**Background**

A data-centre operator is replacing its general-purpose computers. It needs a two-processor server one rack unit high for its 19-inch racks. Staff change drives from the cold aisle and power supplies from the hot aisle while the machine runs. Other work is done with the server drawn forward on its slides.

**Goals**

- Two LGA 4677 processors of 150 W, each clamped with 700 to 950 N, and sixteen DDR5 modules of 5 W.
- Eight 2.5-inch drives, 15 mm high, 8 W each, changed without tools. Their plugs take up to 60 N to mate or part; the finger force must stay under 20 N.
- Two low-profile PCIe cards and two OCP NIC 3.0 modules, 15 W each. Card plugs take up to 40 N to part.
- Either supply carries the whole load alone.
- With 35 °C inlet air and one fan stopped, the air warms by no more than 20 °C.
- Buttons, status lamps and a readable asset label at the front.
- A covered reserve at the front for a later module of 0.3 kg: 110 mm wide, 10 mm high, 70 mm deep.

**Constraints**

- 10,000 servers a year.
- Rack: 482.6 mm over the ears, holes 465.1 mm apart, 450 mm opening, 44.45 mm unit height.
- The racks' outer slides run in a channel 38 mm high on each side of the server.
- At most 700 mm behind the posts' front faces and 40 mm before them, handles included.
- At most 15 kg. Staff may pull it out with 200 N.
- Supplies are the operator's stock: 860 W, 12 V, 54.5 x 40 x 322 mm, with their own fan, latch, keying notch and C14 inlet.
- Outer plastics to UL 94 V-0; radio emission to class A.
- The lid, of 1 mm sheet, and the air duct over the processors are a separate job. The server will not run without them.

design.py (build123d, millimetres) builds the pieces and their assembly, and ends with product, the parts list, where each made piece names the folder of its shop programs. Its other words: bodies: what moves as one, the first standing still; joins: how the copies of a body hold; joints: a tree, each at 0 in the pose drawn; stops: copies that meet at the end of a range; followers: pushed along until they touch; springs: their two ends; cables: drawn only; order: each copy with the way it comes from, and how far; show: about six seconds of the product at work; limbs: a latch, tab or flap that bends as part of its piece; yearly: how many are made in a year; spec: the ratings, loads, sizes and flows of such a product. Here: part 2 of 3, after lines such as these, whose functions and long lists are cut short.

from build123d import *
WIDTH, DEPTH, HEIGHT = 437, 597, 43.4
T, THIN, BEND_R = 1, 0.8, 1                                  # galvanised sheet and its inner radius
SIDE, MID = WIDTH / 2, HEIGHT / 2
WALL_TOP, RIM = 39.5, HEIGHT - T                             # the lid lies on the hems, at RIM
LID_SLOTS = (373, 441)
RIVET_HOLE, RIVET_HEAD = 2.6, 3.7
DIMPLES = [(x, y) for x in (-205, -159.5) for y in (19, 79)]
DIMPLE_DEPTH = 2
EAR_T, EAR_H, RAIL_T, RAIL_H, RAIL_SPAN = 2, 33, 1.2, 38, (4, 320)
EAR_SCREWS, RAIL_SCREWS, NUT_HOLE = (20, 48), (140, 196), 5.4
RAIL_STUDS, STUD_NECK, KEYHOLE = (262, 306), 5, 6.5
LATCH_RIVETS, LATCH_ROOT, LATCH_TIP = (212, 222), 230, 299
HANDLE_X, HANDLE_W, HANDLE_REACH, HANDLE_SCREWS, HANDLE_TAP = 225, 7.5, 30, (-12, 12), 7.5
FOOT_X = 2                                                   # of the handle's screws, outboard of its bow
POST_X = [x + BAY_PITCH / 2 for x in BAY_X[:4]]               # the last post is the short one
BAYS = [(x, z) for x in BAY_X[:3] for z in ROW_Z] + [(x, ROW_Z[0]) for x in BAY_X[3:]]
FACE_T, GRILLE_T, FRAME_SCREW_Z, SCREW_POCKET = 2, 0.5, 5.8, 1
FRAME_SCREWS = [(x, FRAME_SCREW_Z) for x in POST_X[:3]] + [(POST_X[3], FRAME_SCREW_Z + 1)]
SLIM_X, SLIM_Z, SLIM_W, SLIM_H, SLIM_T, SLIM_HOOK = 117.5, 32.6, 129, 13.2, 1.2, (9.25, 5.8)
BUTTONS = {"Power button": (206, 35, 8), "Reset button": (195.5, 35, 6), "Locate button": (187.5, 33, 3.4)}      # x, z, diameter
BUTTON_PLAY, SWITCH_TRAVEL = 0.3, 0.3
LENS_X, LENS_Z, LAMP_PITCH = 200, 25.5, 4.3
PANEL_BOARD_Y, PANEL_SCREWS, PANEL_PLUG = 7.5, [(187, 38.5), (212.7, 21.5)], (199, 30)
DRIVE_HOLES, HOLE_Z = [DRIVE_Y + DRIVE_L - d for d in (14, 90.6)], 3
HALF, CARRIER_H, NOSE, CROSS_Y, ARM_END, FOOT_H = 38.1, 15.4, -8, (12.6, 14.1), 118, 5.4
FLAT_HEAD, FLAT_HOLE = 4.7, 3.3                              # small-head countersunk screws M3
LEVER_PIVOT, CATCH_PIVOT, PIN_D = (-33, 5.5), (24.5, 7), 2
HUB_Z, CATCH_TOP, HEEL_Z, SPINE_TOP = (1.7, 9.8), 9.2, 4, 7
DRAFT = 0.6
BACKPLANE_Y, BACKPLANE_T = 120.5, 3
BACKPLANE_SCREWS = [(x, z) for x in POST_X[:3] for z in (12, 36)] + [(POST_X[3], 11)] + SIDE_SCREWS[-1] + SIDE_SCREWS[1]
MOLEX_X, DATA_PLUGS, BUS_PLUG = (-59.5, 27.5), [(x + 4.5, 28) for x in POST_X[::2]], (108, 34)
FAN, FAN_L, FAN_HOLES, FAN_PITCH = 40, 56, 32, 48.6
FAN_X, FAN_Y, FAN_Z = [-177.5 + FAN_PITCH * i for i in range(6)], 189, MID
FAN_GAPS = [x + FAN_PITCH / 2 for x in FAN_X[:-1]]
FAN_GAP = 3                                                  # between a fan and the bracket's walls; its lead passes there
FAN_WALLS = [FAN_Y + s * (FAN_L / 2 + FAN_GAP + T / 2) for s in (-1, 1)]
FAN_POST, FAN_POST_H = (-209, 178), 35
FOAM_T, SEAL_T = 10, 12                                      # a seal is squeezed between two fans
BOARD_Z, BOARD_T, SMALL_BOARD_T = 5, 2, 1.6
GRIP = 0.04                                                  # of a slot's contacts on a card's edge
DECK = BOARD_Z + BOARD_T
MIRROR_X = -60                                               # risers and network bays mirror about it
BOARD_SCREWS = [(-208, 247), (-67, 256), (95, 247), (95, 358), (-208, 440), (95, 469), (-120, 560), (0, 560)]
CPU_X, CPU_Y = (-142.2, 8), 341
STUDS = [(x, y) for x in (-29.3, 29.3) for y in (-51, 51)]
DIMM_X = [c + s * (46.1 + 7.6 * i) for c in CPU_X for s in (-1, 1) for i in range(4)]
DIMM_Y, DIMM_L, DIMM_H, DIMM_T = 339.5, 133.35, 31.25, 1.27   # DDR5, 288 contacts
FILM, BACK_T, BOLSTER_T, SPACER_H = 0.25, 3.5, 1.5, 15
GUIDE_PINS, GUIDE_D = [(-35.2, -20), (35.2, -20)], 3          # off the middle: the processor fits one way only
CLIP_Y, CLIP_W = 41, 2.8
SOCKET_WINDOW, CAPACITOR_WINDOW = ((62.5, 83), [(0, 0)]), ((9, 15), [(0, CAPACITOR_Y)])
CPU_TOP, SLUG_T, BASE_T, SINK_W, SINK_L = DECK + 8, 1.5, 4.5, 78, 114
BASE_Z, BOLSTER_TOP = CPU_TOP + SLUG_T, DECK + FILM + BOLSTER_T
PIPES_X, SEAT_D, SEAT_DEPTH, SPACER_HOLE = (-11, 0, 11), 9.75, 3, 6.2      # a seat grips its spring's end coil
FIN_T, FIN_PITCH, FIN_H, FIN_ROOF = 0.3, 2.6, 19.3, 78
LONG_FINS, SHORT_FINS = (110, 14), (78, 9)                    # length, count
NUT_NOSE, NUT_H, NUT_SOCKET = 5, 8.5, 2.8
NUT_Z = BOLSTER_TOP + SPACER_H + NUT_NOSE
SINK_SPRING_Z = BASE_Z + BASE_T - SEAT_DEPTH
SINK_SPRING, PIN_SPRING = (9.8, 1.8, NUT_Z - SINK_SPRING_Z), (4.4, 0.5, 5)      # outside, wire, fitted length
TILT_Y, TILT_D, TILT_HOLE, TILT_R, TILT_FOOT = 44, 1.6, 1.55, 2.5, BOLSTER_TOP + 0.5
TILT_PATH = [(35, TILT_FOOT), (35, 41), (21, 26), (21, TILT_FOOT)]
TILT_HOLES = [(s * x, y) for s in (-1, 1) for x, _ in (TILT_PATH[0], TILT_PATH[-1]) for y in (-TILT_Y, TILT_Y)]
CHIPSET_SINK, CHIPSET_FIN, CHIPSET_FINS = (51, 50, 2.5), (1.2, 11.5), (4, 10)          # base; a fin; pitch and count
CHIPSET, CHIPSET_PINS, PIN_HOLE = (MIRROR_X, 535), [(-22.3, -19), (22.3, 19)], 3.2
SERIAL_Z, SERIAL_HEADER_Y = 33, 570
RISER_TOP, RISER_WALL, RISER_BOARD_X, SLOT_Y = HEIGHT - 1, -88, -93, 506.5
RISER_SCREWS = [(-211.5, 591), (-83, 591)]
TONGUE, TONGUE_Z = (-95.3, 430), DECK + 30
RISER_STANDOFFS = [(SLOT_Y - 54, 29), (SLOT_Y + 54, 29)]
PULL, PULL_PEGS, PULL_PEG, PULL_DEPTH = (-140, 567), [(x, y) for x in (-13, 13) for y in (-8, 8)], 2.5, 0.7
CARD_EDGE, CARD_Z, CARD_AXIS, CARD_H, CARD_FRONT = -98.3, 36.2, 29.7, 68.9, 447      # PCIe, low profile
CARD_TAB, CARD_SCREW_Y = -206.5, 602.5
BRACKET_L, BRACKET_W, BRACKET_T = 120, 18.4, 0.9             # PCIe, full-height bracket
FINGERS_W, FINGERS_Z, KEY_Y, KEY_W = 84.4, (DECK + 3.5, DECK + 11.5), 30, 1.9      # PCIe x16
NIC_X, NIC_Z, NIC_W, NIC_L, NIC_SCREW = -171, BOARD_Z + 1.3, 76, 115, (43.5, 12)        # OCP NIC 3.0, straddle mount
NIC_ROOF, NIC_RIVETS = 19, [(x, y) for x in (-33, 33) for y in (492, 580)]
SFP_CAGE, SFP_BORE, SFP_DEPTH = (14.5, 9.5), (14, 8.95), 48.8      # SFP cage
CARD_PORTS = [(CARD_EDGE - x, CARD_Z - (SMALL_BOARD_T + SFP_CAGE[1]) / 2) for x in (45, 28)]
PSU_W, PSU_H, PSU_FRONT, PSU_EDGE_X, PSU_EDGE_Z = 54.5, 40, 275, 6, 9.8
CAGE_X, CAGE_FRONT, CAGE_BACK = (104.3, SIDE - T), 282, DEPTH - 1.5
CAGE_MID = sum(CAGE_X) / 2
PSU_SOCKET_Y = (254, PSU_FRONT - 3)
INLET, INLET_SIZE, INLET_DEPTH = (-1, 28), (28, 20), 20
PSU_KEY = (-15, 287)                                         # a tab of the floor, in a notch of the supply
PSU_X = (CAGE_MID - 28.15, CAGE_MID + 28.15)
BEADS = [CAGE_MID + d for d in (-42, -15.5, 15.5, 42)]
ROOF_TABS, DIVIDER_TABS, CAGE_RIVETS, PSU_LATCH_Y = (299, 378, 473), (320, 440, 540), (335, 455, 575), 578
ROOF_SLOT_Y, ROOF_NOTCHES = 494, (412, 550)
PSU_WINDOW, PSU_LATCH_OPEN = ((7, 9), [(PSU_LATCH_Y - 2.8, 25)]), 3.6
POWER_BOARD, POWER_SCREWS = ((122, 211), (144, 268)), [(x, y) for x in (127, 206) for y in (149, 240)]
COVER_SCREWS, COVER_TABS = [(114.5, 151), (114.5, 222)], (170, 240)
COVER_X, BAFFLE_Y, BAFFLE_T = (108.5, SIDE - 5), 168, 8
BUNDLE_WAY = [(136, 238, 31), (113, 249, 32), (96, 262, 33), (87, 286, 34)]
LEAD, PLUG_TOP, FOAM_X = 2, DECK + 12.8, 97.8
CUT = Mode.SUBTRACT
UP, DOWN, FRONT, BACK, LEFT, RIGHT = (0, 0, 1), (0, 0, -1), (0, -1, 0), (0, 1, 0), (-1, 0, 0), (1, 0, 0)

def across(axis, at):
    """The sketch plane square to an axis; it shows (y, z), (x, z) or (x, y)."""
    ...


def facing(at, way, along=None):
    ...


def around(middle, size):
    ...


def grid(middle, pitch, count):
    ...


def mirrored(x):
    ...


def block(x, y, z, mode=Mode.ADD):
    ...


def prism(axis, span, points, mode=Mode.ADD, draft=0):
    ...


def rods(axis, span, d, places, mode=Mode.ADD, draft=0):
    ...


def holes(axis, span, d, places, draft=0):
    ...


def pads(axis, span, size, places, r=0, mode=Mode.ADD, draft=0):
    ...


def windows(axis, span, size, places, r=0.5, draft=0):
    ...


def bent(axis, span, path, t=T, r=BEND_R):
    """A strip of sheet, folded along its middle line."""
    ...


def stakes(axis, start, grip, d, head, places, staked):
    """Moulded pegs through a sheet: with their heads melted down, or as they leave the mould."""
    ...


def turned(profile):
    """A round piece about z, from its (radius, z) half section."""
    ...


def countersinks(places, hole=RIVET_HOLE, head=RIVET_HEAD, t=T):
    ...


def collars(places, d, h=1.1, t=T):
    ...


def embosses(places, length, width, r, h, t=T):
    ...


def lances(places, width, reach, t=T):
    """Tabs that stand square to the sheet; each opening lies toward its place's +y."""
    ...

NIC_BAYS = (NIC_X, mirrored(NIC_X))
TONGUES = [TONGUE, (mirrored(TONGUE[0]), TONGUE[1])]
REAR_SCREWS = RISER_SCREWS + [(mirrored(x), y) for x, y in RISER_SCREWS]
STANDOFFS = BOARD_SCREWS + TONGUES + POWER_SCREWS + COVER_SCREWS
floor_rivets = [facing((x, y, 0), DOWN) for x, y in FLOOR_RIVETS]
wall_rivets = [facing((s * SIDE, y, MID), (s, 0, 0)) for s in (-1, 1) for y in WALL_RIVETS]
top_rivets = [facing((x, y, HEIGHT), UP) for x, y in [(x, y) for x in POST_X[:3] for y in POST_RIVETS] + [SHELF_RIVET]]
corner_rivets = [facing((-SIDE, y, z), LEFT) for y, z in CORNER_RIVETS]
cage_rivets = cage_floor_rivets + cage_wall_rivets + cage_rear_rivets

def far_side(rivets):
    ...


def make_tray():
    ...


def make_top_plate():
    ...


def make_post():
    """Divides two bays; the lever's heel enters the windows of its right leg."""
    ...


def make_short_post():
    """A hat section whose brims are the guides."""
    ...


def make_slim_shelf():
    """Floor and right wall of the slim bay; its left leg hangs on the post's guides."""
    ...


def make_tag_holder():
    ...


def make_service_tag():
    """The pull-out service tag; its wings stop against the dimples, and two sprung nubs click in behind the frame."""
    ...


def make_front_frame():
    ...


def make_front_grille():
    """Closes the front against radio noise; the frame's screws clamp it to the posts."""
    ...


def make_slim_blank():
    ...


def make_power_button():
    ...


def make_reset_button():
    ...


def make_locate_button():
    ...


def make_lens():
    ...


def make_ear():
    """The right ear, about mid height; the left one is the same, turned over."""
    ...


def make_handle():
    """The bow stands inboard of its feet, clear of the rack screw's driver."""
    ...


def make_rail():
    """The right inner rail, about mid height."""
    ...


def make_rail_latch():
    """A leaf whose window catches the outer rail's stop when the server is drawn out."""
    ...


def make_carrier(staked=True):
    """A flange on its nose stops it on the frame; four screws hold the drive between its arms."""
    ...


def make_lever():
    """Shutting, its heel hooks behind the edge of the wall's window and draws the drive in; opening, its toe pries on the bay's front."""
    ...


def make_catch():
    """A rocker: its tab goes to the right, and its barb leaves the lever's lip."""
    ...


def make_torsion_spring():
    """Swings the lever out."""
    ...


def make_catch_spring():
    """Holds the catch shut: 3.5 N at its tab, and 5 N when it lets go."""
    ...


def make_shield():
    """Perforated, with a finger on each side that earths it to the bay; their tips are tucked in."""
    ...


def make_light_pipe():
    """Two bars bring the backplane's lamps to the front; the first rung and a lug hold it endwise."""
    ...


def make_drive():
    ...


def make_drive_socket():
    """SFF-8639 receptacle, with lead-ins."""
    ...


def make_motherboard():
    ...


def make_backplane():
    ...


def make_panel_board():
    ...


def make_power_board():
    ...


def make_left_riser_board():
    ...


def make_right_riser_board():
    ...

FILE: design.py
# Bought connectors and switches

def make_card_slot():
    """PCIe x16, standing on z = 0 and running along y."""
    with BuildPart() as slot:
        block(around(0, 7.4), around(0, 89), (0, 11))
        block(around(0, SMALL_BOARD_T - GRIP), around(0, FINGERS_W + 0.4), (3.5, 11), CUT)
        block(around(0, SMALL_BOARD_T), around(KEY_Y, KEY_W - 0.15), (3.5, 10))
    return slot.part


def make_dimm_slot():
    with BuildPart() as slot:
        block(around(0, 6.2), around(0, 146), (0, 5.5))
        pads("z", (5.5, 18), (5, 8), [(0, -69), (0, 69)])
        block(around(0, DIMM_T - GRIP), around(0, DIMM_L + 0.3), (1.2, 18), CUT)
    return slot.part


def make_dimm():
    with BuildPart() as dimm:
        block(around(0, DIMM_T), around(0, DIMM_L), (0, DIMM_H))
        pads("x", around(0, 3.2), (54, 21), [(-35, 17), (35, 17)])                      # the chips
        pads("x", around(0, 4.4), (9, 4), [(0, 28)])
    return dimm.part


def make_nic_socket():
    """4C+ socket, astride the motherboard's edge."""
    with BuildPart() as socket:
        block(around(0, 70), (468, 486), around(NIC_Z, 8))
        block(around(0, 70), (468, 477), (BOARD_Z, DECK), CUT)
        block(around(0, 66.6), (DEPTH - 1.5 - NIC_L, 486), around(NIC_Z, 2), CUT)
        chamfer(socket.faces().sort_by(Axis.Y)[-1].inner_wires()[0].edges(), 1)
    return socket.part


def make_supply_socket():
    with BuildPart() as socket:
        block(around(PSU_EDGE_X, 30), PSU_SOCKET_Y, (BOARD_Z + SMALL_BOARD_T, 14))
        block(around(PSU_EDGE_X, 27), (PSU_FRONT - 11.5, PSU_FRONT - 3), around(PSU_EDGE_Z, 2.2), CUT)
        chamfer(socket.faces().sort_by(Axis.Y)[-1].inner_wires()[0].edges(), 1.2)
    return socket.part


def make_molex():
    """A four-pole power header with its plug, behind the backplane."""
    y = BACKPLANE_Y + BACKPLANE_T
    with BuildPart() as plug:
        block(around(0, 23), (y, y + 3), (27, 41))
        prism("z", (27, 42), [(-12.4, y + 3), (12.4, y + 3), (12.4, y + 9), (10.2, y + 13), (-10.2, y + 13), (-12.4, y + 9)])
        holes("z", (42, 39), 2.6, [(x, y + 8) for x in grid(0, 5.08, 4)])
    return plug.part


def make_switch():
    with BuildPart() as switch:
        block(around(0, 4.2), (PANEL_BOARD_Y - 1.8, PANEL_BOARD_Y), around(0, 3.2))
        holes("y", (PANEL_BOARD_Y - 1.8, PANEL_BOARD_Y - 1 + SWITCH_TRAVEL), 2.3, [(0, 0)])
    return switch.part


def make_plunger():
    with BuildPart() as plunger:
        rods("y", (PANEL_BOARD_Y - 2.5, PANEL_BOARD_Y - 1), 2.2, [(0, 0)])
    return plunger.part


def make_lamp():
    """A light-emitting diode, just behind its light guide."""
    with BuildPart() as lamp:
        block(around(0, 1.6), (PANEL_BOARD_Y - 0.8, PANEL_BOARD_Y), around(0, 0.8))
    return lamp.part


def make_serial_port():
    """A DE-9 plug with its ribbon, which ends on a header of the motherboard."""
    with BuildPart() as port:
        block(around(0, 31), (DEPTH - 4, DEPTH - T), around(SERIAL_Z, 12))
        pads("y", (DEPTH - 9, DEPTH + 5), (18, 9), [(0, SERIAL_Z)], 2)
        windows("y", (DEPTH, DEPTH + 5), (16.8, 7.8), [(0, SERIAL_Z)], 1.5)
        holes("y", (DEPTH - 4, DEPTH), 3, [(-12.5, SERIAL_Z), (12.5, SERIAL_Z)])
        bent("x", around(0, 18), [(DEPTH - 8, SERIAL_Z), (SERIAL_HEADER_Y, SERIAL_Z - 3), (SERIAL_HEADER_Y, DECK + 9)], 0.9, 3)
    return port.part


def make_serial_header():
    with BuildPart() as header:
        block(around(0, 20), around(0, 8.8), (0, 9))
    return header.part


# Cooling

def make_fan_bracket():
    (front, rear), top, neck = FAN_WALLS, FAN_Z + FAN / 2, FAN_Z + FAN_HOLES / 2
    left, ledge = -SIDE + 4.2, FAN_POST_H + T / 2
    walls, mouth = (front - T, rear + T), [(12, -17, 1), (19, -9, 1), (19, 8, 1), (12.3, 14, 1), (12.3, FAN)]      # open above, for the fan's lead
    with BuildPart() as bracket:
        bent("x", (left, FAN_X[-1] + 23.5), [(front, top), (front, 1.5 * T), (rear, 1.5 * T), (rear, top)])
        block((left, left + 12), around(front, T), (FAN_POST_H - 2, top), CUT)
        bent("x", (left, left + 10.5), [(front, 30), (front, ledge), (FAN_POST[1] + 13, ledge)])
        holes("z", around(ledge, T), 3.4, [FAN_POST])
        holes("z", (T, 2 * T), 5, [FAN_POST])
        for c in FAN_X:
            prism("y", walls, [(c + x, FAN_Z + z, *r) for x, z, *r in mouth + [(-x, *rest) for x, *rest in mouth[::-1]]], CUT)
        windows("y", walls, (3.8, 16), [(c + x, neck + 6) for c in FAN_X for x in around(0, FAN_HOLES)], 1.8)
        windows("z", (T, 2 * T), (FAN + 1, FAN_L + 1), [(x, FAN_Y) for x in FAN_X], 1)
        holes("z", (T, 2 * T), RIVET_HOLE, [(x, FAN_Y) for x in FAN_GAPS[::2]])
    return bracket.part


def make_fan():
    """The frame of a counter-rotating fan, with its motors and fixed vanes in the middle."""
    corners = [(x, z) for x in around(0, FAN_HOLES) for z in around(0, FAN_HOLES)]
    with BuildPart() as fan:
        pads("y", around(0, FAN_L), (FAN, FAN), [(0, 0)], 2)
        for span in ((-24.5, -8), (8, 24.5)):
            with BuildSketch(across("y", span[0])):
                with GridLocations(FAN_HOLES, FAN_HOLES, 2, 2):
                    Rectangle(12, 12)
                Circle(19.9, mode=CUT)
            extrude(amount=span[0] - span[1], mode=CUT)
        holes("y", around(0, FAN_L), 37.6, [(0, 0)])
        for span in ((-28, -24.5), (24.5, 28)):
            holes("y", span, 3.5, corners)
        rods("y", around(0, 10), 22, [(0, 0)])
        pads("y", around(0, 8), (38.5, 1.2), [(0, 0)])
        pads("y", around(0, 8), (1.2, 38.5), [(0, 0)])
        rods("y", around(0, 50), 3, [(0, 0)])
    return fan.part


def make_impeller():
    """About z; each fan has two, back to back."""
    with BuildPart() as impeller:
        turned([(1.55, 5.2), (11, 5.2), (11, 24), (8, 27), (0, 27), (0, 25.2), (1.55, 25.2)])
        with Locations((0, 0, 16)):
            with PolarLocations(14, 5):
                Box(7.4, 1, 16, rotation=(35, 0, 0))
    return impeller.part


def make_fan_mount():
    """A rubber stud: its barb goes through the fan's flange, its neck into a notch of the bracket."""
    with BuildPart() as mount:
        head = [(r, FAN_GAP + T + z) for r, z in ((0, 1.8), (3.2, 1.8), (3.9, 1.1), (3.9, 0), (2, 0))]
        turned(head + [(2, FAN_GAP), (3.5, FAN_GAP), (3.5, 0), (1.75, 0), (1.75, -3.5), (2.3, -3.5), (1.2, -6), (0, -6)])
    return mount.part


def make_foam(thickness, length, height):
    """Flame-retardant foam, UL 94 HF-1."""
    with BuildPart() as foam:
        pads("x", around(0, thickness), (length, height), [(0, height / 2)], 1)
    return foam.part


def make_fan_seal():
    return make_foam(SEAL_T, FAN_L - 2, FAN)


def make_foam_block():
    return make_foam(FOAM_T, 64, RIM - T)


def make_power_baffle():
    """Foam under the power cover: the fans' air cannot run back to their inlets, and goes out through the supplies."""
    (left, right), deck, step = COVER_X, BOARD_Z + SMALL_BOARD_T, RIM - T - 3
    with BuildPart() as baffle:
        prism("y", around(BAFFLE_Y, BAFFLE_T), [(left + T / 2, T, 1), (120.5, T, 1), (120.5, deck, 0.5), (right - T / 2, deck, 1), (right - T / 2, step - 2, 1), (206, step, 1),
                                                (176, step, 0.5), (176, RIM - T, 1), (left + T / 2, RIM - T, 1)])
    return baffle.part


def make_socket_plate(thickness, hole, window):
    with BuildPart() as plate:
        pads("z", (0, thickness), (SINK_W, SINK_L), [(0, 0)], 4)
        windows("z", (0, thickness), *window, 2)
        holes("z", (0, thickness), hole, STUDS)
    return plate.part


def make_back_plate():
    """Bears the whole clamp load, under the socket."""
    return make_socket_plate(BACK_T, 3, CAPACITOR_WINDOW)


def make_back_film():
    return make_socket_plate(FILM, 3.4, CAPACITOR_WINDOW)


def make_bolster():
    with BuildPart() as bolster:
        add(make_socket_plate(BOLSTER_T, 3.4, SOCKET_WINDOW))
        holes("z", (0, BOLSTER_T), GUIDE_D, GUIDE_PINS)
    return bolster.part


def make_insulator():
    return make_socket_plate(FILM, 3.4, SOCKET_WINDOW)

def make_cpu_socket():
    """LGA 4677."""
    with BuildPart() as socket:
        block(around(0, 61), around(0, 81), (DECK, DECK + 4.4))
        block(around(0, 56.8), around(0, 77.8), (DECK + 3, DECK + 4.4), CUT)
    return socket.part


def make_processor():
    with BuildPart() as cpu:
        block(around(0, 56.5), around(0, 77.5), (DECK + 3, DECK + 4.5))
        pads("z", (DECK + 4.5, CPU_TOP), (47, 68), [(0, 0)], 3)
    return cpu.part


def make_processor_carrier():
    """Grips the processor's lid and clips it to the sink; the bolster's pins lead it down."""
    span, side, catch = (DECK + 4.5, DECK + 6.5), SINK_W / 2, BASE_Z + BASE_T
    with BuildPart() as carrier:
        pads("z", span, (SINK_W + 3, 2 * CLIP_Y + CLIP_W + 0.8), [(0, 0)], 0.3)
        windows("z", span, (46.94, 67.94), [(0, 0)], 3)
        holes("z", span, GUIDE_D + 0.3, GUIDE_PINS)
        for s in (-1, 1):
            pads("z", (span[1], BASE_Z), (1.6, 6), [(s * (side - 6), y) for y in (-34, 34)], draft=DRAFT)      # they bear under the sink's base
            pads("z", (span[1], catch), (1.4, CLIP_W + 0.2), [(s * (side + 0.8), y) for y in (-CLIP_Y, CLIP_Y)], draft=DRAFT)
            for y in (-CLIP_Y, CLIP_Y):
                prism("y", around(y, CLIP_W), [(s * (side + x), catch + z) for x, z in ((1.4, 0), (1.4, 2), (0.3, 2), (-0.7, 0.4), (-0.7, 0))])
                block((s * (side - 0.9), s * (side + 0.1)), around(y, CLIP_W + 1), span, CUT)
    return carrier.part


def make_contact_plate():
    """The copper contact plate."""
    with BuildPart() as slug:
        pads("z", (0, SLUG_T), (52, 74), [(0, 0)], 3)
    return slug.part


def sink_section():
    grooves = [(x + s * 4.1, *corner) for x in PIPES_X for s, corner in ((-1, (0,)), (-1, (3, 1)), (1, (3, 1)), (1, (0,)))]
    return [(SINK_W / 2, 0), (SINK_W / 2, BASE_T), (-SINK_W / 2, BASE_T), (-SINK_W / 2, 0), *grooves]


def make_sink_base():
    with BuildPart() as base:
        prism("y", around(0, SINK_L), sink_section())
        with Locations([(x, y, BASE_T) for x, y in STUDS]):
            CounterBoreHole(SPACER_HOLE / 2, SEAT_D / 2, SEAT_DEPTH)
        holes("z", (0, BASE_T), TILT_HOLE, TILT_HOLES)
    return base.part


def make_heat_pipe():
    with BuildPart() as pipe:
        pads("y", around(0, SINK_L - 1), (8, 3), [(0, 1.5)], 1.4)
    return pipe.part


def make_fins(length, count):
    """Zipped plates, stacked along x; their flanges close top and bottom."""
    with BuildPart() as fins:
        block(around(0, (count - 1) * FIN_PITCH + FIN_T), around(0, length), (0, FIN_H))
        windows("y", around(0, length), (FIN_PITCH - FIN_T, FIN_H - 2 * FIN_T), [(x, FIN_H / 2) for x in grid(0, FIN_PITCH, count - 1)], 0)
        if length > FIN_ROOF:
            ends = [(x, s * (length + FIN_ROOF) / 4) for x in grid(0, FIN_PITCH, count - 1) for s in (-1, 1)]
            windows("z", (FIN_H - FIN_T, FIN_H), (FIN_PITCH - FIN_T, (length - FIN_ROOF) / 2), ends, 0)
    return fins.part


def make_long_fins():
    return make_fins(*LONG_FINS)


def make_short_fins():
    return make_fins(*SHORT_FINS)


def make_sink_cover():
    with BuildPart() as cover:
        pads("z", (0, FILM), (72, 75), [(0, 0)], 1.5)
    return cover.part


def make_sink_nut():
    """Its nose bottoms on the spacer, so the springs set the load: 820 N on the socket's 4677 contacts."""
    with BuildPart() as nut:
        rods("z", (0, NUT_H), SINK_SPRING[0], [(0, 0)], draft=DRAFT)
        rods("z", (0, -NUT_NOSE), 5.8, [(0, 0)], draft=DRAFT)
        rods("z", (0, -1.6), SINK_SPRING[0] - 2 * SINK_SPRING[1] + 0.05, [(0, 0)])     # the spring's end coil grips here, and keeps the nut on the sink
        holes("z", (-NUT_NOSE, NUT_H), 3, [(0, 0)])
        with BuildSketch(across("z", NUT_H)):
            RegularPolygon(2.5, 6, major_radius=False)
        extrude(amount=-NUT_SOCKET, mode=CUT)
    return nut.part


def make_coil(outer, wire, length):
    with BuildPart() as coil:
        turned([(outer / 2 - wire, 0), (outer / 2, 0), (outer / 2, length), (outer / 2 - wire, length)])
    return coil.part


def make_sink_spring():
    return make_coil(*SINK_SPRING)


def make_pin_spring():
    return make_coil(*PIN_SPRING)


def make_tilt_wire():
    """Its legs stand just over the bolster, and keep the sink from tipping while the nuts are run down."""
    with BuildPart() as wire:
        with BuildLine(Plane.XZ):
            FilletPolyline(TILT_PATH, radius=TILT_R)
        with BuildSketch(across("z", TILT_PATH[0][1])):
            with Locations((TILT_PATH[0][0], 0)):
                Circle(TILT_D / 2)
        sweep()
    return wire.part


def make_chipset():
    with BuildPart() as chip:
        block(around(0, 23), around(0, 23), (0, 2))
    return chip.part


def chipset_section():
    (width, _, base), (fin, height) = CHIPSET_SINK, CHIPSET_FIN
    fins = [(x + s * fin / 2, base + z, 0.5) for x in grid(0, *CHIPSET_FINS) for s, z in ((-1, 0), (-1, height), (1, height), (1, 0))]
    return [(width / 2, base), (width / 2, 0), (-width / 2, 0), (-width / 2, base), *fins]


def make_chipset_sink():
    with BuildPart() as sink:
        prism("y", around(0, CHIPSET_SINK[1]), chipset_section())
        holes("z", (0, CHIPSET_SINK[2]), PIN_HOLE, CHIPSET_PINS)
    return sink.part


def make_push_pin():
    top = DECK + 4.5 + PIN_SPRING[2]
    with BuildPart() as pin:
        turned([(0, top + 1.5), (2.6, top + 1.5), (2.6, top), (1.4, top), (1.4, BOARD_Z), (1.9, BOARD_Z), (0.8, BOARD_Z - 2.4), (0, BOARD_Z - 2.4)])
    return pin.part


# Risers and network bays

def make_left_riser_bracket():
    top, z, rear = (RISER_TOP - T, RISER_TOP), RISER_TOP - T / 2, DEPTH - T / 2
    wall, (tx, ty) = RISER_WALL - T / 2, TONGUE
    with BuildPart() as riser:
        prism("z", top, [(-215, 586, 1), (-186, 586, 3), (-180, 549, 5), (-109, 549, 6), (-109, 443, 3), (RISER_WALL - 2.5, 443), (RISER_WALL - 2.5, 586),
                         (-79, 586, 1), (-79, DEPTH - 2.5, 1), (-215, DEPTH - 2.5, 1)])
        bent("y", (445, 584), [(wall - 6, z), (wall, z), (wall, 18)])
        bent("x", (CARD_TAB + 2.5, RISER_WALL), [(DEPTH - 8, z), (rear, z), (rear, 20)])
        bent("z", around(CARD_AXIS, 17), [(CARD_TAB + 8, rear), (CARD_TAB + T / 2, rear), (CARD_TAB + T / 2, CARD_SCREW_Y + 4.5)])
        bent("x", around(tx, 9.6), [(450, z), (ty + 9, z), (ty + 9, TONGUE_Z + T / 2), (ty - 9, TONGUE_Z + T / 2), (ty - 9, 20)])
        windows("y", around(rear, T), (98, 12.6), [(CARD_TAB + 53, CARD_AXIS)], 1)
        embosses([facing((*PULL, top[0]), DOWN, RIGHT)], 37, 27, 2, PULL_DEPTH)
        holes("z", (top[0] - PULL_DEPTH, top[1]), PULL_PEG + 0.2, [(PULL[0] + x, PULL[1] + y) for x, y in PULL_PEGS])
        holes("z", (TONGUE_Z, RISER_TOP), 3.4, [TONGUE])
        countersinks([Pos(x, y, RISER_TOP) for x, y in RISER_SCREWS], FLAT_HOLE, FLAT_HEAD)
        holes("z", top, 2.3, [(PULL[0], 589), (-98, 455), (-98, 552)])
        holes("x", around(wall, T), 4.2, RISER_STANDOFFS)
        collars([facing((CARD_TAB + T, CARD_SCREW_Y, CARD_AXIS), RIGHT)], 3)
    return riser.part


def make_right_riser_bracket():
    with BuildPart() as riser:
        add(make_left_riser_bracket())
        mirror(about=Plane.YZ.offset(MIRROR_X), mode=Mode.REPLACE)
    return riser.part


def make_riser_pull(staked=True):
    with BuildPart() as pull:
        with BuildSketch():
            RectangleRounded(33, 23, 2)
            with Locations((0, -11)):
                Ellipse(16, 15)
                Ellipse(10.5, 10.5, mode=CUT)
        extrude(amount=-1)
        stakes("z", 0, T, PULL_PEG, 4.2, PULL_PEGS, staked)
    return pull.part


def make_card():
    """A low-profile network card, as it lies in the left riser."""
    with BuildPart() as card:
        block((CARD_EDGE - CARD_H, CARD_EDGE - 8.3), (CARD_FRONT, DEPTH - T - BRACKET_T), around(CARD_Z, SMALL_BOARD_T))
        block((CARD_EDGE - 8.3, CARD_EDGE + 0.2), around(SLOT_Y, FINGERS_W), around(CARD_Z, SMALL_BOARD_T))
        block((CARD_EDGE - 8.3, CARD_EDGE + 0.2), around(SLOT_Y + KEY_Y, KEY_W), around(CARD_Z, SMALL_BOARD_T), CUT)
    return card.part


def sfp_cages(mouth, places):
    pads("y", (mouth, mouth - SFP_DEPTH - 1), SFP_CAGE, places)
    windows("y", (mouth, mouth - SFP_DEPTH), SFP_BORE, places, 0)


def make_card_sink():
    x, under = CARD_EDGE - 42.5, CARD_Z - SMALL_BOARD_T / 2
    with BuildPart() as sink:
        block(around(x, 51), (492, 558), (under - 3, under))
        pads("y", (492, 558), (1.1, 9), [(u, under - 7.5) for u in grid(x, 4.15, 13)])
        pads("z", (under, under - 2.5), (6, 14), [(u, 486) for u in grid(x, 9, 5)])
        sfp_cages(DEPTH - T, CARD_PORTS)
    return sink.part


def make_card_bracket():
    rear, tab = (DEPTH - T - BRACKET_T, DEPTH - T), (CARD_TAB - BRACKET_T, CARD_TAB)
    tip = tab[0] + BRACKET_L
    with BuildPart() as bracket:
        block((tab[0], tip - 7.3), rear, around(CARD_AXIS, BRACKET_W))
        block((tab[0], tip), rear, around(CARD_AXIS, 10.2))
        block(tab, (rear[0], CARD_SCREW_Y + 4.5), around(CARD_AXIS, BRACKET_W))
        windows("y", rear, (5, 5), [(CARD_TAB + 7 + 6 * i, z) for i in (*range(8), 14, 15) for z in around(CARD_AXIS, 6)], 0)
        windows("y", rear, SFP_CAGE, CARD_PORTS, 0)
        holes("x", tab, 3.4, [(CARD_SCREW_Y, CARD_AXIS)])
    return bracket.part


def make_network_bay():
    wall, top = NIC_W / 2 + 0.3 + T / 2, NIC_ROOF
    with BuildPart() as cage:
        bent("y", (478, DEPTH - 4), [(-wall + 10, 1.5 * T), (-wall, 1.5 * T), (-wall, top), (wall, top), (wall, 1.5 * T), (wall - 10, 1.5 * T)])
        windows("z", around(top, T), (62, 20), [(0, 502)], 2)
        windows("z", around(top, T), (62, 31), [(0, 545)], 2)
        for s in (-1, 1):
            lances([facing((s * (wall - T / 2), y, NIC_Z + dz), (-s, 0, 0), (0, -s, 0)) for y, dz in ((500, -1.5), (520, 1.5), (560, 1.5), (580, -1.5))], 12, 3.2)
        holes("z", (T, 2 * T), RIVET_HOLE, NIC_RIVETS)
    return cage.part


def make_nic():
    with BuildPart() as nic:
        block(around(0, NIC_W), (487, DEPTH - T), around(NIC_Z, SMALL_BOARD_T))
        chamfer(nic.edges().filter_by(Axis.Z).group_by(Axis.Y)[0], 1.5)
        block(around(0, 66), (DEPTH - T - NIC_L, 487), around(NIC_Z, SMALL_BOARD_T))
    return nic.part


def make_nic_face():
    """The module's sink, port cages and faceplate."""
    deck = NIC_Z + SMALL_BOARD_T / 2
    with BuildPart() as face:
        block(around(0, 60), (494, 545), (deck, deck + 2))
        pads("y", (494, 545), (1, 7), [(x, deck + 5.5) for x in grid(0, 4, 15)])
        block(around(0, 60), (544, 549), (deck, deck + 2))
        block((-39, NIC_SCREW[0] + 4), (DEPTH, DEPTH + 0.8), (3, 19.3))
        windows("y", (DEPTH, DEPTH + 0.8), (4.6, 4.6), [(x, z) for x in (0, *grid(-26.6, 5.6, 3), *grid(26.6, 5.6, 3)) for z in (10, 15.6)], 0)
        sfp_cages(DEPTH + 0.8, [(x, deck + SFP_CAGE[1] / 2) for x in (-10, 10)])
        holes("y", (DEPTH, DEPTH + 0.8), 3.2, [NIC_SCREW])
    return face.part


# Power section

def make_supply_cage():
    left, right, top = CAGE_X[0] + THIN / 2, CAGE_X[1] - THIN / 2, RIM - THIN / 2
    roof = around(top, THIN)
    with BuildPart() as cage:
        bent("y", (CAGE_FRONT, CAGE_BACK), [(left, 3.6), (left, top), (right, top), (right, 28)], THIN)
        bent("z", (22, 38), [(left, DEPTH - 8), (left, DEPTH + THIN / 2), (CAGE_X[0] - 10.5, DEPTH + THIN / 2)], THIN)      # ties it to the rear wall
        for y in CAGE_RIVETS:
            bent("y", around(y, 14), [(left, 8), (left, T + THIN / 2), (CAGE_X[0] - 9.5, T + THIN / 2)], THIN)
        embosses([facing((x, 390, roof[0]), DOWN, BACK) for x in BEADS], 195, 5.4, 1.5, 0.4, THIN)
        for x, y, length in ((148, 566, 25), (152, 506, 14)):
            embosses([facing((x, y, roof[0]), DOWN, RIGHT)], length, 8, 1, 0.4, THIN)
        windows("z", roof, (16, 2.5), [(x, ROOF_SLOT_Y) for x in PSU_X])
        windows("z", roof, (7, 1.6), [(x, ROOF_SLOT_Y) for apart in (10, 99) for x in around(CAGE_MID, apart)])
        windows("z", roof, (2.5, 17), [(CAGE_X[1] - 4.8, y) for y in ROOF_NOTCHES])      # just inside the fold
        windows("z", roof, (4.6, 4.6), [(PSU_X[0] - 1, 334), (PSU_X[0] - 1, 466), (PSU_X[1], 466)], 2.2)
        windows("x", around(left, THIN), *PSU_WINDOW)
        windows("z", roof, (1.4, 6.6), [(CAGE_MID, y) for y in ROOF_TABS], 0.3)
        windows("x", around(right, THIN), (16, 8.6), [(y - 4, 35) for y in LID_SLOTS], 1)      # room for the lid's pins
        countersinks(far_side(cage_rivets), t=THIN)
    return cage.part


def make_supply_divider():
    """Its tabs stand in slots of the floor and of the cage's roof."""
    side = around(CAGE_MID, T)
    with BuildPart() as divider:
        block(side, (CAGE_FRONT, CAGE_BACK), (T, RIM - THIN))
        pads("x", side, (12, 2), [(y, T + 0.05) for y in DIVIDER_TABS])
        pads("x", side, (6, 2), [(y, RIM - 1.05) for y in ROOF_TABS])
        windows("x", side, *PSU_WINDOW)
    return divider.part


def make_supply():
    with BuildPart() as supply:
        block(around(0, PSU_W), (PSU_FRONT, DEPTH), (T, T + PSU_H))
        block(around(PSU_EDGE_X, 26), (PSU_FRONT - 11, PSU_FRONT), around(PSU_EDGE_Z, 1.6))
        windows("y", (PSU_FRONT, PSU_FRONT + 6), (6, 18), [(x, 27) for x in grid(0, 8, 6)], 0)
        windows("y", (DEPTH, DEPTH - INLET_DEPTH), INLET_SIZE, [INLET], 0)
        windows("y", (DEPTH, DEPTH - 4), (3.5, 3.5), [(x, z) for x in grid(19.5, 4.5, 3) for z in grid(26, 4.5, 6)], 0)
        block(around(PSU_KEY[0], 15), (PSU_FRONT, PSU_KEY[1] + T / 2), (T, 5.2), CUT)
        bent("z", (5, 11), [(-18, DEPTH - 1), (-18, DEPTH + 22), (22, DEPTH + 22), (22, DEPTH - 1)], 3, 3)
        block((-PSU_W / 2, -PSU_W / 2 + 5), (PSU_LATCH_Y - 36, DEPTH), (20, 30), CUT)
    return supply.part


def make_supply_inlet():
    """C14; the earth pin makes first."""
    (x, z), floor = INLET, DEPTH - 18
    with BuildPart() as inlet:
        pads("y", (DEPTH, DEPTH - INLET_DEPTH), INLET_SIZE, [INLET])
        windows("y", (DEPTH, floor), (24.25, 16.3), [INLET], 1)
        pads("y", (floor, floor + 12), (2, 4), [(u, z - 2) for u in around(x, 14)])
        pads("y", (floor, floor + 15), (2, 4), [(x, z + 2)])
    return inlet.part


def make_supply_latch():
    """The supply's own leaf latch."""
    side, y = -PSU_W / 2, PSU_LATCH_Y
    with BuildPart() as latch:
        prism("z", (21.5, 28.5), [(side, y - 36), (side + 0.6, y - 36), (side + 0.6, DEPTH + 3), (side + 2, DEPTH + 3), (side + 2, DEPTH + 15), (side, DEPTH + 15),
                                  (side, y), (side - 1.7, y), (side - 1.7, y - 1), (side, y - 6)])
    return latch.part


def make_power_cover():
    (left, right), z = COVER_X, RIM - T / 2
    with BuildPart() as cover:
        prism("z", (RIM - T, RIM), [(left + 2, 160), (175.5, 160), (175.5, 198), (196, 198), (196, 268), (138, 268, 2), (138, 230, 8), (124, 215, 8), (left + 2, 213)])
        bent("y", (160, 212), [(left + 6, z), (left, z), (left, BOARD_Z + 3)])
        block(around(left, T), (146, 227), (BOARD_Z + 3, 14))
        for x, y in COVER_SCREWS:
            bent("y", around(y, 10), [(left, 11), (left, BOARD_Z + T / 2), (x + 4.5, BOARD_Z + T / 2)])
        holes("z", (BOARD_Z, BOARD_Z + T), 3.4, COVER_SCREWS)
        bent("x", (left + 3, 168), [(166, z), (157.5, z), (157.5, z - 4.5)])
        bent("x", (177, 196), [(204, z), (195.5, z), (192.5, z - 3), (148, z - 3)])
        bent("y", (200, 268), [(192, z), (198, z), (right, z - 4.5), (right, T)])
        bent("y", (141, 200), [(200.5, z - 2.5 * 4.5 / 15.5), (right, z - 4.5), (right, T)])
        pads("x", around(right, T), (12, 2), [(y, T + 0.05) for y in COVER_TABS])
    return cover.part


# Standard parts

def make_screw(d, length, head, height, socket=0):
    """Pan, button and wafer heads; the origin is under the head."""
    with BuildPart() as screw:
        turned([(0, -length), (0.38 * d, -length), (d / 2, 0.12 * d - length), (d / 2, 0), (head / 2, 0), (head / 2, 0.4 * height), (0.3 * head, height), (0, height)])
        with BuildSketch(across("z", height)):
            if socket:
                RegularPolygon(socket / 2, 6, major_radius=False)
            else:
                Rectangle(0.9 * d, 0.22 * d)
                Rectangle(0.22 * d, 0.9 * d)
        extrude(amount=-0.6 * height, mode=CUT)
    return screw.part


def make_cap_screw(d, length, head, socket):
    with BuildPart() as screw:
        turned([(0, -length), (0.38 * d, -length), (d / 2, 0.12 * d - length), (d / 2, 0), (head / 2, 0), (head / 2, d), (0, d)])
        with BuildSketch(across("z", d)):
            RegularPolygon(socket / 2, 6, major_radius=False)
        extrude(amount=-0.55 * d, mode=CUT)
    return screw.part


def make_flat_screw(length):
    """M3, countersunk, with a small head and a cross recess."""
    with BuildPart() as screw:
        turned([(0, 0), (FLAT_HEAD / 2, 0), (1.5, 1.5 - FLAT_HEAD / 2), (1.5, -length), (0, -length)])
        for size in ((2.6, 0.6), (0.6, 2.6)):
            windows("z", (0, -1), size, [(0, 0)], 0)
    return screw.part


def make_round(*profile):
    with BuildPart() as piece:
        turned(profile)
    return piece.part


def make_rivet(grip, flush=False):
    """A countersunk blind rivet as set; its tail is a bulb, or fills a second countersink."""
    head, shank = RIVET_HEAD / 2, RIVET_HOLE / 2
    tail = [(shank, head - shank - grip), (head, -grip), (0, -grip)] if flush else [(shank, -grip), (head, -grip), (shank, -grip - 1.1), (0, -grip - 1.1)]
    return make_round((0, -0.3), (0.6, -0.3), (0.6, 0), (head, 0), (shank, shank - head), *tail)


def make_standoff(length):
    return make_round((1.5, 0), (2.1, 0), (2.1, length), (1.5, length))


def make_spacer(length, stud=0):
    """A hexagon spacer M3, 5 across flats: tapped through, or with a stud below."""
    with BuildPart() as spacer:
        with BuildSketch():
            RegularPolygon(2.5, 6, major_radius=False)
        extrude(amount=length)
        holes("z", (length - 6 if stud else 0, length), 3, [(0, 0)])
        if stud:
            rods("z", (0, -stud), 3, [(0, 0)])
    return spacer.part


# Places of the repeated units

def copies(piece, places):
    return [place * piece for place in places]


def upright(y, way=FRONT):
    """A board that stands across the server, its parts toward the front."""
    return facing((0, y, 0), way, RIGHT)


HERE = Location()
bays = [Pos(x, 0, z) for x, z in BAYS]
sides = [Pos(0, 0, MID), Pos(0, 0, MID) * Rot(0, 180, 0)]
fans = [Pos(x, FAN_Y, FAN_Z) for x in FAN_X]
sockets = [Pos(x, CPU_Y, 0) for x in CPU_X]
studs = [socket * Pos(x, y, 0) for socket in sockets for x, y in STUDS]
pins = [Pos(CHIPSET[0] + x, CHIPSET[1] + y, 0) for x, y in CHIPSET_PINS]

cards = [HERE, Pos(MIRROR_X, 0, CARD_AXIS) * Rot(0, 180, 0) * Pos(-MIRROR_X, 0, -CARD_AXIS)]
risers = [facing((RISER_BOARD_X, SLOT_Y, 0), LEFT, FRONT), facing((mirrored(RISER_BOARD_X), SLOT_Y, 0), RIGHT, BACK)]
walls = [facing((RISER_WALL, SLOT_Y, 0), LEFT, FRONT), facing((mirrored(RISER_WALL), SLOT_Y, 0), RIGHT, BACK)]
pulls = [Pos(x, PULL[1], RISER_TOP - T - PULL_DEPTH) for x in (PULL[0], mirrored(PULL[0]))]
spring_seats = [Pos(*LEVER_PIVOT, HUB_Z[1] + 0.55), Pos(*CATCH_PIVOT, CATCH_TOP + 0.5) * Rot(0, 0, -90)]
drive_screws = [facing((s * HALF, y, HOLE_Z), (s, 0, 0)) for s in (-1, 1) for y in DRIVE_HOLES]
ties = [facing((Vector(a) + Vector(b)) / 2, Vector(b) - Vector(a)) for a, b in zip(BUNDLE_WAY[1:], BUNDLE_WAY[2:])]
SOCKET_Z = (CARD_Z, 2 * CARD_AXIS - CARD_Z)
FINGER_X = RISER_BOARD_X - SMALL_BOARD_T / 2

if __name__ == "__main__":
    pan_screw, wafer_screw = make_screw(3, 5, 5.6, 2.4), make_screw(3, 4, 5.6, 0.9)
    card_slot, flat_screw = make_card_slot(), make_flat_screw(6)
    assembly = Compound(children=[
        HERE * make_tray(),  # Tray-1
        HERE * make_top_plate(),  # Top plate-1
        *copies(make_post(), [Pos(x, 0, 0) for x in POST_X[:3]]),  # Post
        Pos(POST_X[3], 0, 0) * make_short_post(),  # Short post-1
        HERE * make_slim_shelf(),  # Slim shelf-1
        HERE * make_tag_holder(),  # Tag holder-1
        HERE * make_service_tag(),  # Service tag-1
        HERE * make_fan_bracket(),  # Fan bracket-1
        *copies(make_network_bay(), [Pos(x, 0, 0) for x in NIC_BAYS]),  # Network bay
        HERE * make_supply_cage(),  # Supply cage-1
        HERE * make_supply_divider(),  # Supply divider-1
        *copies(make_rivet(2 * T), floor_rivets + wall_rivets + top_rivets),  # Rivet
        *copies(make_rivet(2 * T), [s * facing((SIDE, y, 0), LEFT) for s in sides for y in LATCH_RIVETS] + corner_rivets),  # Rivet
        *copies(make_rivet(T + THIN, True), cage_rivets),  # Cage rivet
        *copies(make_round((0, 1.2), (1.1, 0.9), (1.75, 0), (1, 0), (1, -2), (1.75, -2), (1.1, -2.9), (0, -3.2)),
                [Pos(x, y, HEIGHT - DIMPLE_DEPTH) for x, y in DIMPLES]),  # Small rivet
        *copies(make_standoff(BOARD_Z), [Pos(x, y, 0) for x, y in STANDOFFS]),  # Standoff
        Pos(*FAN_POST, 0) * make_standoff(FAN_POST_H),  # Tall standoff-1
        *copies(make_round((2, -0.9), (NUT_HOLE / 2, -0.9), (NUT_HOLE / 2, 0), (3.95, 0), (3.95, 2), (2, 2)),
                [s * facing((SIDE - T, y, 0), LEFT) for s in sides for y in RAIL_SCREWS]),  # Clinch nut
        *copies(make_round((0, -T), (STUD_NECK / 2, -T), (STUD_NECK / 2, RAIL_T + 0.1), (4, RAIL_T + 0.1), (4, RAIL_T + 1.1), (0, RAIL_T + 1.1)),
                [s * facing((SIDE, y, 0), RIGHT) for s in sides for y in RAIL_STUDS]),  # Rail stud

        HERE * make_front_frame(),  # Front frame-1
        HERE * make_front_grille(),  # Front grille-1
        Pos(SLIM_X, 0, SLIM_Z) * make_slim_blank(),  # Slim blank-1
        Pos(LENS_X, 0, LENS_Z) * make_lens(),  # Lens-1
        Pos(BUTTONS["Power button"][0], 0, BUTTONS["Power button"][1]) * make_power_button(),  # Power button-1
        Pos(BUTTONS["Reset button"][0], 0, BUTTONS["Reset button"][1]) * make_reset_button(),  # Reset button-1
        Pos(BUTTONS["Locate button"][0], 0, BUTTONS["Locate button"][1]) * make_locate_button(),  # Locate button-1
        upright(PANEL_BOARD_Y + SMALL_BOARD_T) * make_panel_board(),  # Panel board-1
        *copies(make_switch(), [Pos(x, 0, z) for x, z, _ in BUTTONS.values()]),  # Switch
        *copies(make_plunger(), [Pos(x, 0, z) for x, z, _ in BUTTONS.values()]),  # Switch plunger
        *copies(make_lamp(), [Pos(x, 0, LENS_Z) for x in grid(LENS_X, LAMP_PITCH, 5)]),  # Lamp
        *copies(make_screw(2.2, 6.5, 4.2, 1.8), [facing((x, PANEL_BOARD_Y + SMALL_BOARD_T, z), BACK) for x, z in PANEL_SCREWS]),  # Panel screw
        *copies(make_screw(2, 4, 4, 0.9), [facing((x, SCREW_POCKET, z), FRONT) for x, z in FRAME_SCREWS]),  # Small screw
        *copies(make_cap_screw(2, 5, 3.8, 1.5), [facing((x, BACKPLANE_Y + BACKPLANE_T, z), BACK) for x, z in BACKPLANE_SCREWS]),  # Backplane screw
        upright(BACKPLANE_Y + BACKPLANE_T) * make_backplane(),  # Backplane-1
        *copies(make_drive_socket(), bays),  # Drive socket
        *copies(make_molex(), [Pos(x, 0, 0) for x in MOLEX_X]),  # Power plug

        *copies(make_carrier(), bays),  # Carrier
        *copies(make_lever(), bays),  # Lever
        *copies(make_catch(), bays),  # Catch
        *copies(make_torsion_spring(), [bay * spring_seats[0] for bay in bays]),  # Torsion spring
        *copies(make_catch_spring(), [bay * spring_seats[1] for bay in bays]),  # Catch spring
        *copies(make_round((0, 0), (0.8, 0), (1, 0.2), (1, 14.8), (0.8, 15), (0, 15)),
                [bay * Pos(*pivot, 0.2) for pivot in (LEVER_PIVOT, CATCH_PIVOT) for bay in bays]),  # Pivot pin
        *copies(make_shield(), bays),  # Shield
        *copies(make_light_pipe(), bays),  # Light pipe
        *copies(make_drive(), bays),  # Drive
        *copies(flat_screw, [bay * screw for bay in bays for screw in drive_screws]),  # Flat screw

        *copies(make_fan(), fans),  # Fan
        *copies(make_impeller(), [fan * facing((0, 0, 0), way) for way in (FRONT, BACK) for fan in fans]),  # Impeller
        *copies(make_fan_mount(), [fan * facing((x, s * FAN_L / 2, FAN_HOLES / 2), (0, s, 0)) for fan in fans for s in (-1, 1) for x in around(0, FAN_HOLES)]),  # Fan mount
        *copies(make_fan_seal(), [Pos(x, FAN_Y, 2 * T) for x in FAN_GAPS]),  # Fan seal
        *copies(make_foam_block(), [Pos(x, FAN_Y + 1, T) for x in around(FOAM_X, FOAM_T)]),  # Foam block

        Pos(0, 0, BOARD_Z) * make_motherboard(),  # Motherboard-1
        *copies(make_dimm_slot(), [Pos(x, DIMM_Y, DECK) for x in DIMM_X]),  # Memory slot
        *copies(make_dimm(), [Pos(x, DIMM_Y, DECK + 1.2) for x in DIMM_X]),  # Memory module
        *copies(card_slot, [Pos(x, SLOT_Y, DECK) for x in (FINGER_X, mirrored(FINGER_X))]),  # Card slot
        *copies(make_nic_socket(), [Pos(x, 0, 0) for x in NIC_BAYS]),  # Network socket
        Pos(MIRROR_X, SERIAL_HEADER_Y, DECK) * make_serial_header(),  # Serial header-1
        Pos(MIRROR_X, 0, 0) * make_serial_port(),  # Serial port-1
        Pos(*CHIPSET, DECK) * make_chipset(),  # Chipset-1
        Pos(*CHIPSET, DECK + 2) * make_chipset_sink(),  # Chipset sink-1
        *copies(make_push_pin(), pins),  # Push pin
        *copies(make_pin_spring(), [pin * Pos(0, 0, DECK + 4.5) for pin in pins]),  # Pin spring

        *copies(make_back_plate(), [s * Pos(0, 0, BOARD_Z - FILM - BACK_T) for s in sockets]),  # Back plate
        *copies(make_round((0, 0), (1.5, 0), (1.5, 29.6), (1.15, 30), (0, 30)), [s * Pos(0, 0, BOARD_Z - FILM - BACK_T) for s in studs]),  # Stud
        *copies(make_back_film(), [s * Pos(0, 0, BOARD_Z - FILM) for s in sockets]),  # Back film
        *copies(make_insulator(), [s * Pos(0, 0, DECK) for s in sockets]),  # Insulator
        *copies(make_bolster(), [s * Pos(0, 0, DECK + FILM) for s in sockets]),  # Bolster
        *copies(make_round((0, 0), (GUIDE_D / 2, 0), (GUIDE_D / 2, 7), (0.8, 8.5), (0, 8.5)), [s * Pos(x, y, DECK + FILM) for s in sockets for x, y in GUIDE_PINS]),  # Guide pin
        *copies(make_spacer(SPACER_H), [s * Pos(0, 0, BOLSTER_TOP) for s in studs]),  # Sink spacer
        *copies(make_cpu_socket(), sockets),  # Processor socket
        *copies(make_processor(), sockets),  # Processor
        *copies(make_processor_carrier(), sockets),  # Processor carrier
        *copies(make_contact_plate(), [s * Pos(0, 0, CPU_TOP) for s in sockets]),  # Contact plate
        *copies(make_sink_base(), [s * Pos(0, 0, BASE_Z) for s in sockets]),  # Sink base
        *copies(make_heat_pipe(), [s * Pos(x, 0, BASE_Z) for s in sockets for x in PIPES_X]),  # Heat pipe
        *copies(make_long_fins(), [s * Pos(0, 0, BASE_Z + BASE_T) for s in sockets]),  # Long fins
        *copies(make_short_fins(), [s * Pos(x, 0, BASE_Z + BASE_T) for s in sockets for x in (-28, 28)]),  # Short fins
        *copies(make_sink_cover(), [s * Pos(0, 0, BASE_Z + BASE_T + FIN_H) for s in sockets]),  # Sink cover
        *copies(make_tilt_wire(), [s * Pos(0, y, 0) * Rot(0, 0, a) for s in sockets for a in (0, 180) for y in (-TILT_Y, TILT_Y)]),  # Tilt wire
        *copies(make_sink_spring(), [s * Pos(0, 0, SINK_SPRING_Z) for s in studs]),  # Sink spring
        *copies(make_sink_nut(), [s * Pos(0, 0, NUT_Z) for s in studs]),  # Sink nut

        HERE * make_left_riser_bracket(),  # Left riser bracket-1
        HERE * make_right_riser_bracket(),  # Right riser bracket-1
        risers[0] * make_left_riser_board(),  # Left riser board-1
        risers[1] * make_right_riser_board(),  # Right riser board-1
        *copies(card_slot, [r * Pos(0, z, SMALL_BOARD_T) * Rot(0, 0, a) for r, z, a in zip(risers, SOCKET_Z, (90, -90))]),  # Card slot
        *copies(make_standoff(RISER_WALL - RISER_BOARD_X), [w * Pos(y - SLOT_Y, z, 0) for w in walls for y, z in RISER_STANDOFFS]),  # Riser standoff
        *copies(make_riser_pull(), pulls),  # Riser pull
        *copies(make_card(), cards),  # Card
        *copies(make_card_sink(), cards),  # Card sink
        *copies(make_card_bracket(), cards),  # Card bracket
        *copies(make_spacer(TONGUE_Z - DECK, 5), [Pos(x, y, DECK) for x, y in TONGUES]),  # Riser spacer
        *copies(make_nic(), [Pos(x, 0, 0) for x in NIC_BAYS]),  # Network module
        *copies(make_nic_face(), [Pos(x, 0, 0) for x in NIC_BAYS]),  # Network face

        Pos(0, 0, BOARD_Z) * make_power_board(),  # Power board-1
        *copies(make_supply_socket(), [Pos(x, 0, 0) for x in PSU_X]),  # Supply socket
        HERE * make_power_cover(),  # Power cover-1
        HERE * make_power_baffle(),  # Power baffle-1
        *copies(make_round((5.4, -1.25), (6.4, -1.25), (6.4, 1.25), (5.4, 1.25)), ties),  # Cable tie
        *copies(make_supply(), [Pos(x, 0, 0) for x in PSU_X]),  # Supply
        *copies(make_supply_inlet(), [Pos(x, 0, 0) for x in PSU_X]),  # Supply inlet
        *copies(make_supply_latch(), [Pos(x, 0, 0) for x in PSU_X]),  # Supply latch

        *copies(pan_screw, [Pos(x, y, DECK) for x, y in BOARD_SCREWS]),  # Board screw
        *copies(pan_screw, [Pos(x, y, BOARD_Z + SMALL_BOARD_T) for x, y in POWER_SCREWS]),  # Board screw
        *copies(pan_screw, [r * Pos(y - SLOT_Y, z, SMALL_BOARD_T) for r in risers for y, z in RISER_STANDOFFS]),  # Board screw
        Pos(*FAN_POST, FAN_POST_H + T) * pan_screw,  # Board screw
        *copies(wafer_screw, [Pos(x, y, BOARD_Z + T) for x, y in COVER_SCREWS]),  # Wafer screw
        *copies(flat_screw, [Pos(x, y, RISER_TOP) for x, y in REAR_SCREWS]),  # Flat screw
        *copies(wafer_screw, [Pos(x, y, TONGUE_Z + T) for x, y in TONGUES]),  # Wafer screw
        *copies(wafer_screw, [card * facing((CARD_TAB - BRACKET_T, CARD_SCREW_Y, CARD_AXIS), LEFT) for card in cards]),  # Wafer screw
        *copies(make_spacer(5, 4), [facing((MIRROR_X + x, DEPTH, SERIAL_Z), BACK) for x in (-12.5, 12.5)]),  # Jack post
        *copies(make_screw(3, 4, 6.5, 8), [facing((x + NIC_SCREW[0], DEPTH + 0.8, NIC_SCREW[1]), BACK) for x in NIC_BAYS]),  # Thumb screw

        *copies(make_rail(), sides),  # Rail
        *copies(make_rail_latch(), sides),  # Rail latch
        *copies(make_ear(), sides),  # Ear
        *copies(make_handle(), [s * Pos(HANDLE_X, 0, 0) for s in sides]),  # Handle
        *copies(make_round((0, 0), (2.8, 0), (1.5, -1.3), (1.5, -8), (0, -8)), [s * facing((HANDLE_X + FOOT_X, EAR_T, z), BACK) for s in sides for z in HANDLE_SCREWS]),  # Handle screw
        *copies(make_screw(4, 6, 7.6, 2.2, 2.5), [s * facing((SIDE + RAIL_T + EAR_T, y, 0), RIGHT) for s in sides for y in EAR_SCREWS]),  # Ear screw
        *copies(make_screw(4, 4, 7.6, 2.2, 2.5), [s * facing((SIDE + RAIL_T, y, 0), RIGHT) for s in sides for y in RAIL_SCREWS]),  # Rail screw
    ])


# The product

def of(name, count=1, first=1):
    return [f"{name}-{i}" for i in range(first, first + count)]


def made(material, finish, folder=None, **more):
    return {"folder": folder, "material": material, "finish": finish, **more}


def bought(name, finish, **more):
    return {"bought": name, "finish": finish, **more}


def thread(d, pitch, start, end, male=True):
    return {"male": male, "d": d, "pitch": pitch, "from": start, "to": end}


def m3(length):
    return [thread(3, 0.5, (0, 0, 0), (0, 0, -length))]


def put(what, way=UP, travel=45):
    return {"put": what if isinstance(what, list) else [what], "from": way, "travel": travel}


def move(what, *path):
    return {"put": what if isinstance(what, list) else [what], "path": path}


def start(*what):
    return {"put": list(what)}

def group(name, *steps):
    return {"group": name, "steps": list(steps)}


def point(place, at=(0, 0, 0)):
    return tuple((place * Pos(at)).position)


STEEL, PLASTIC, ZINC, BLACK = "galvanised steel DX51D", "PC-ABS V0", "zinc steel", "black plastic"

FAN_NAME = "counter-rotating fan 40 x 56 12 V 30 W 33 CFM 1700 Pa"
CARD_NAME, NIC_NAME = "PCIe network card, low profile, 12 V 15 W", "OCP NIC 3.0 module 12 V 15 W"
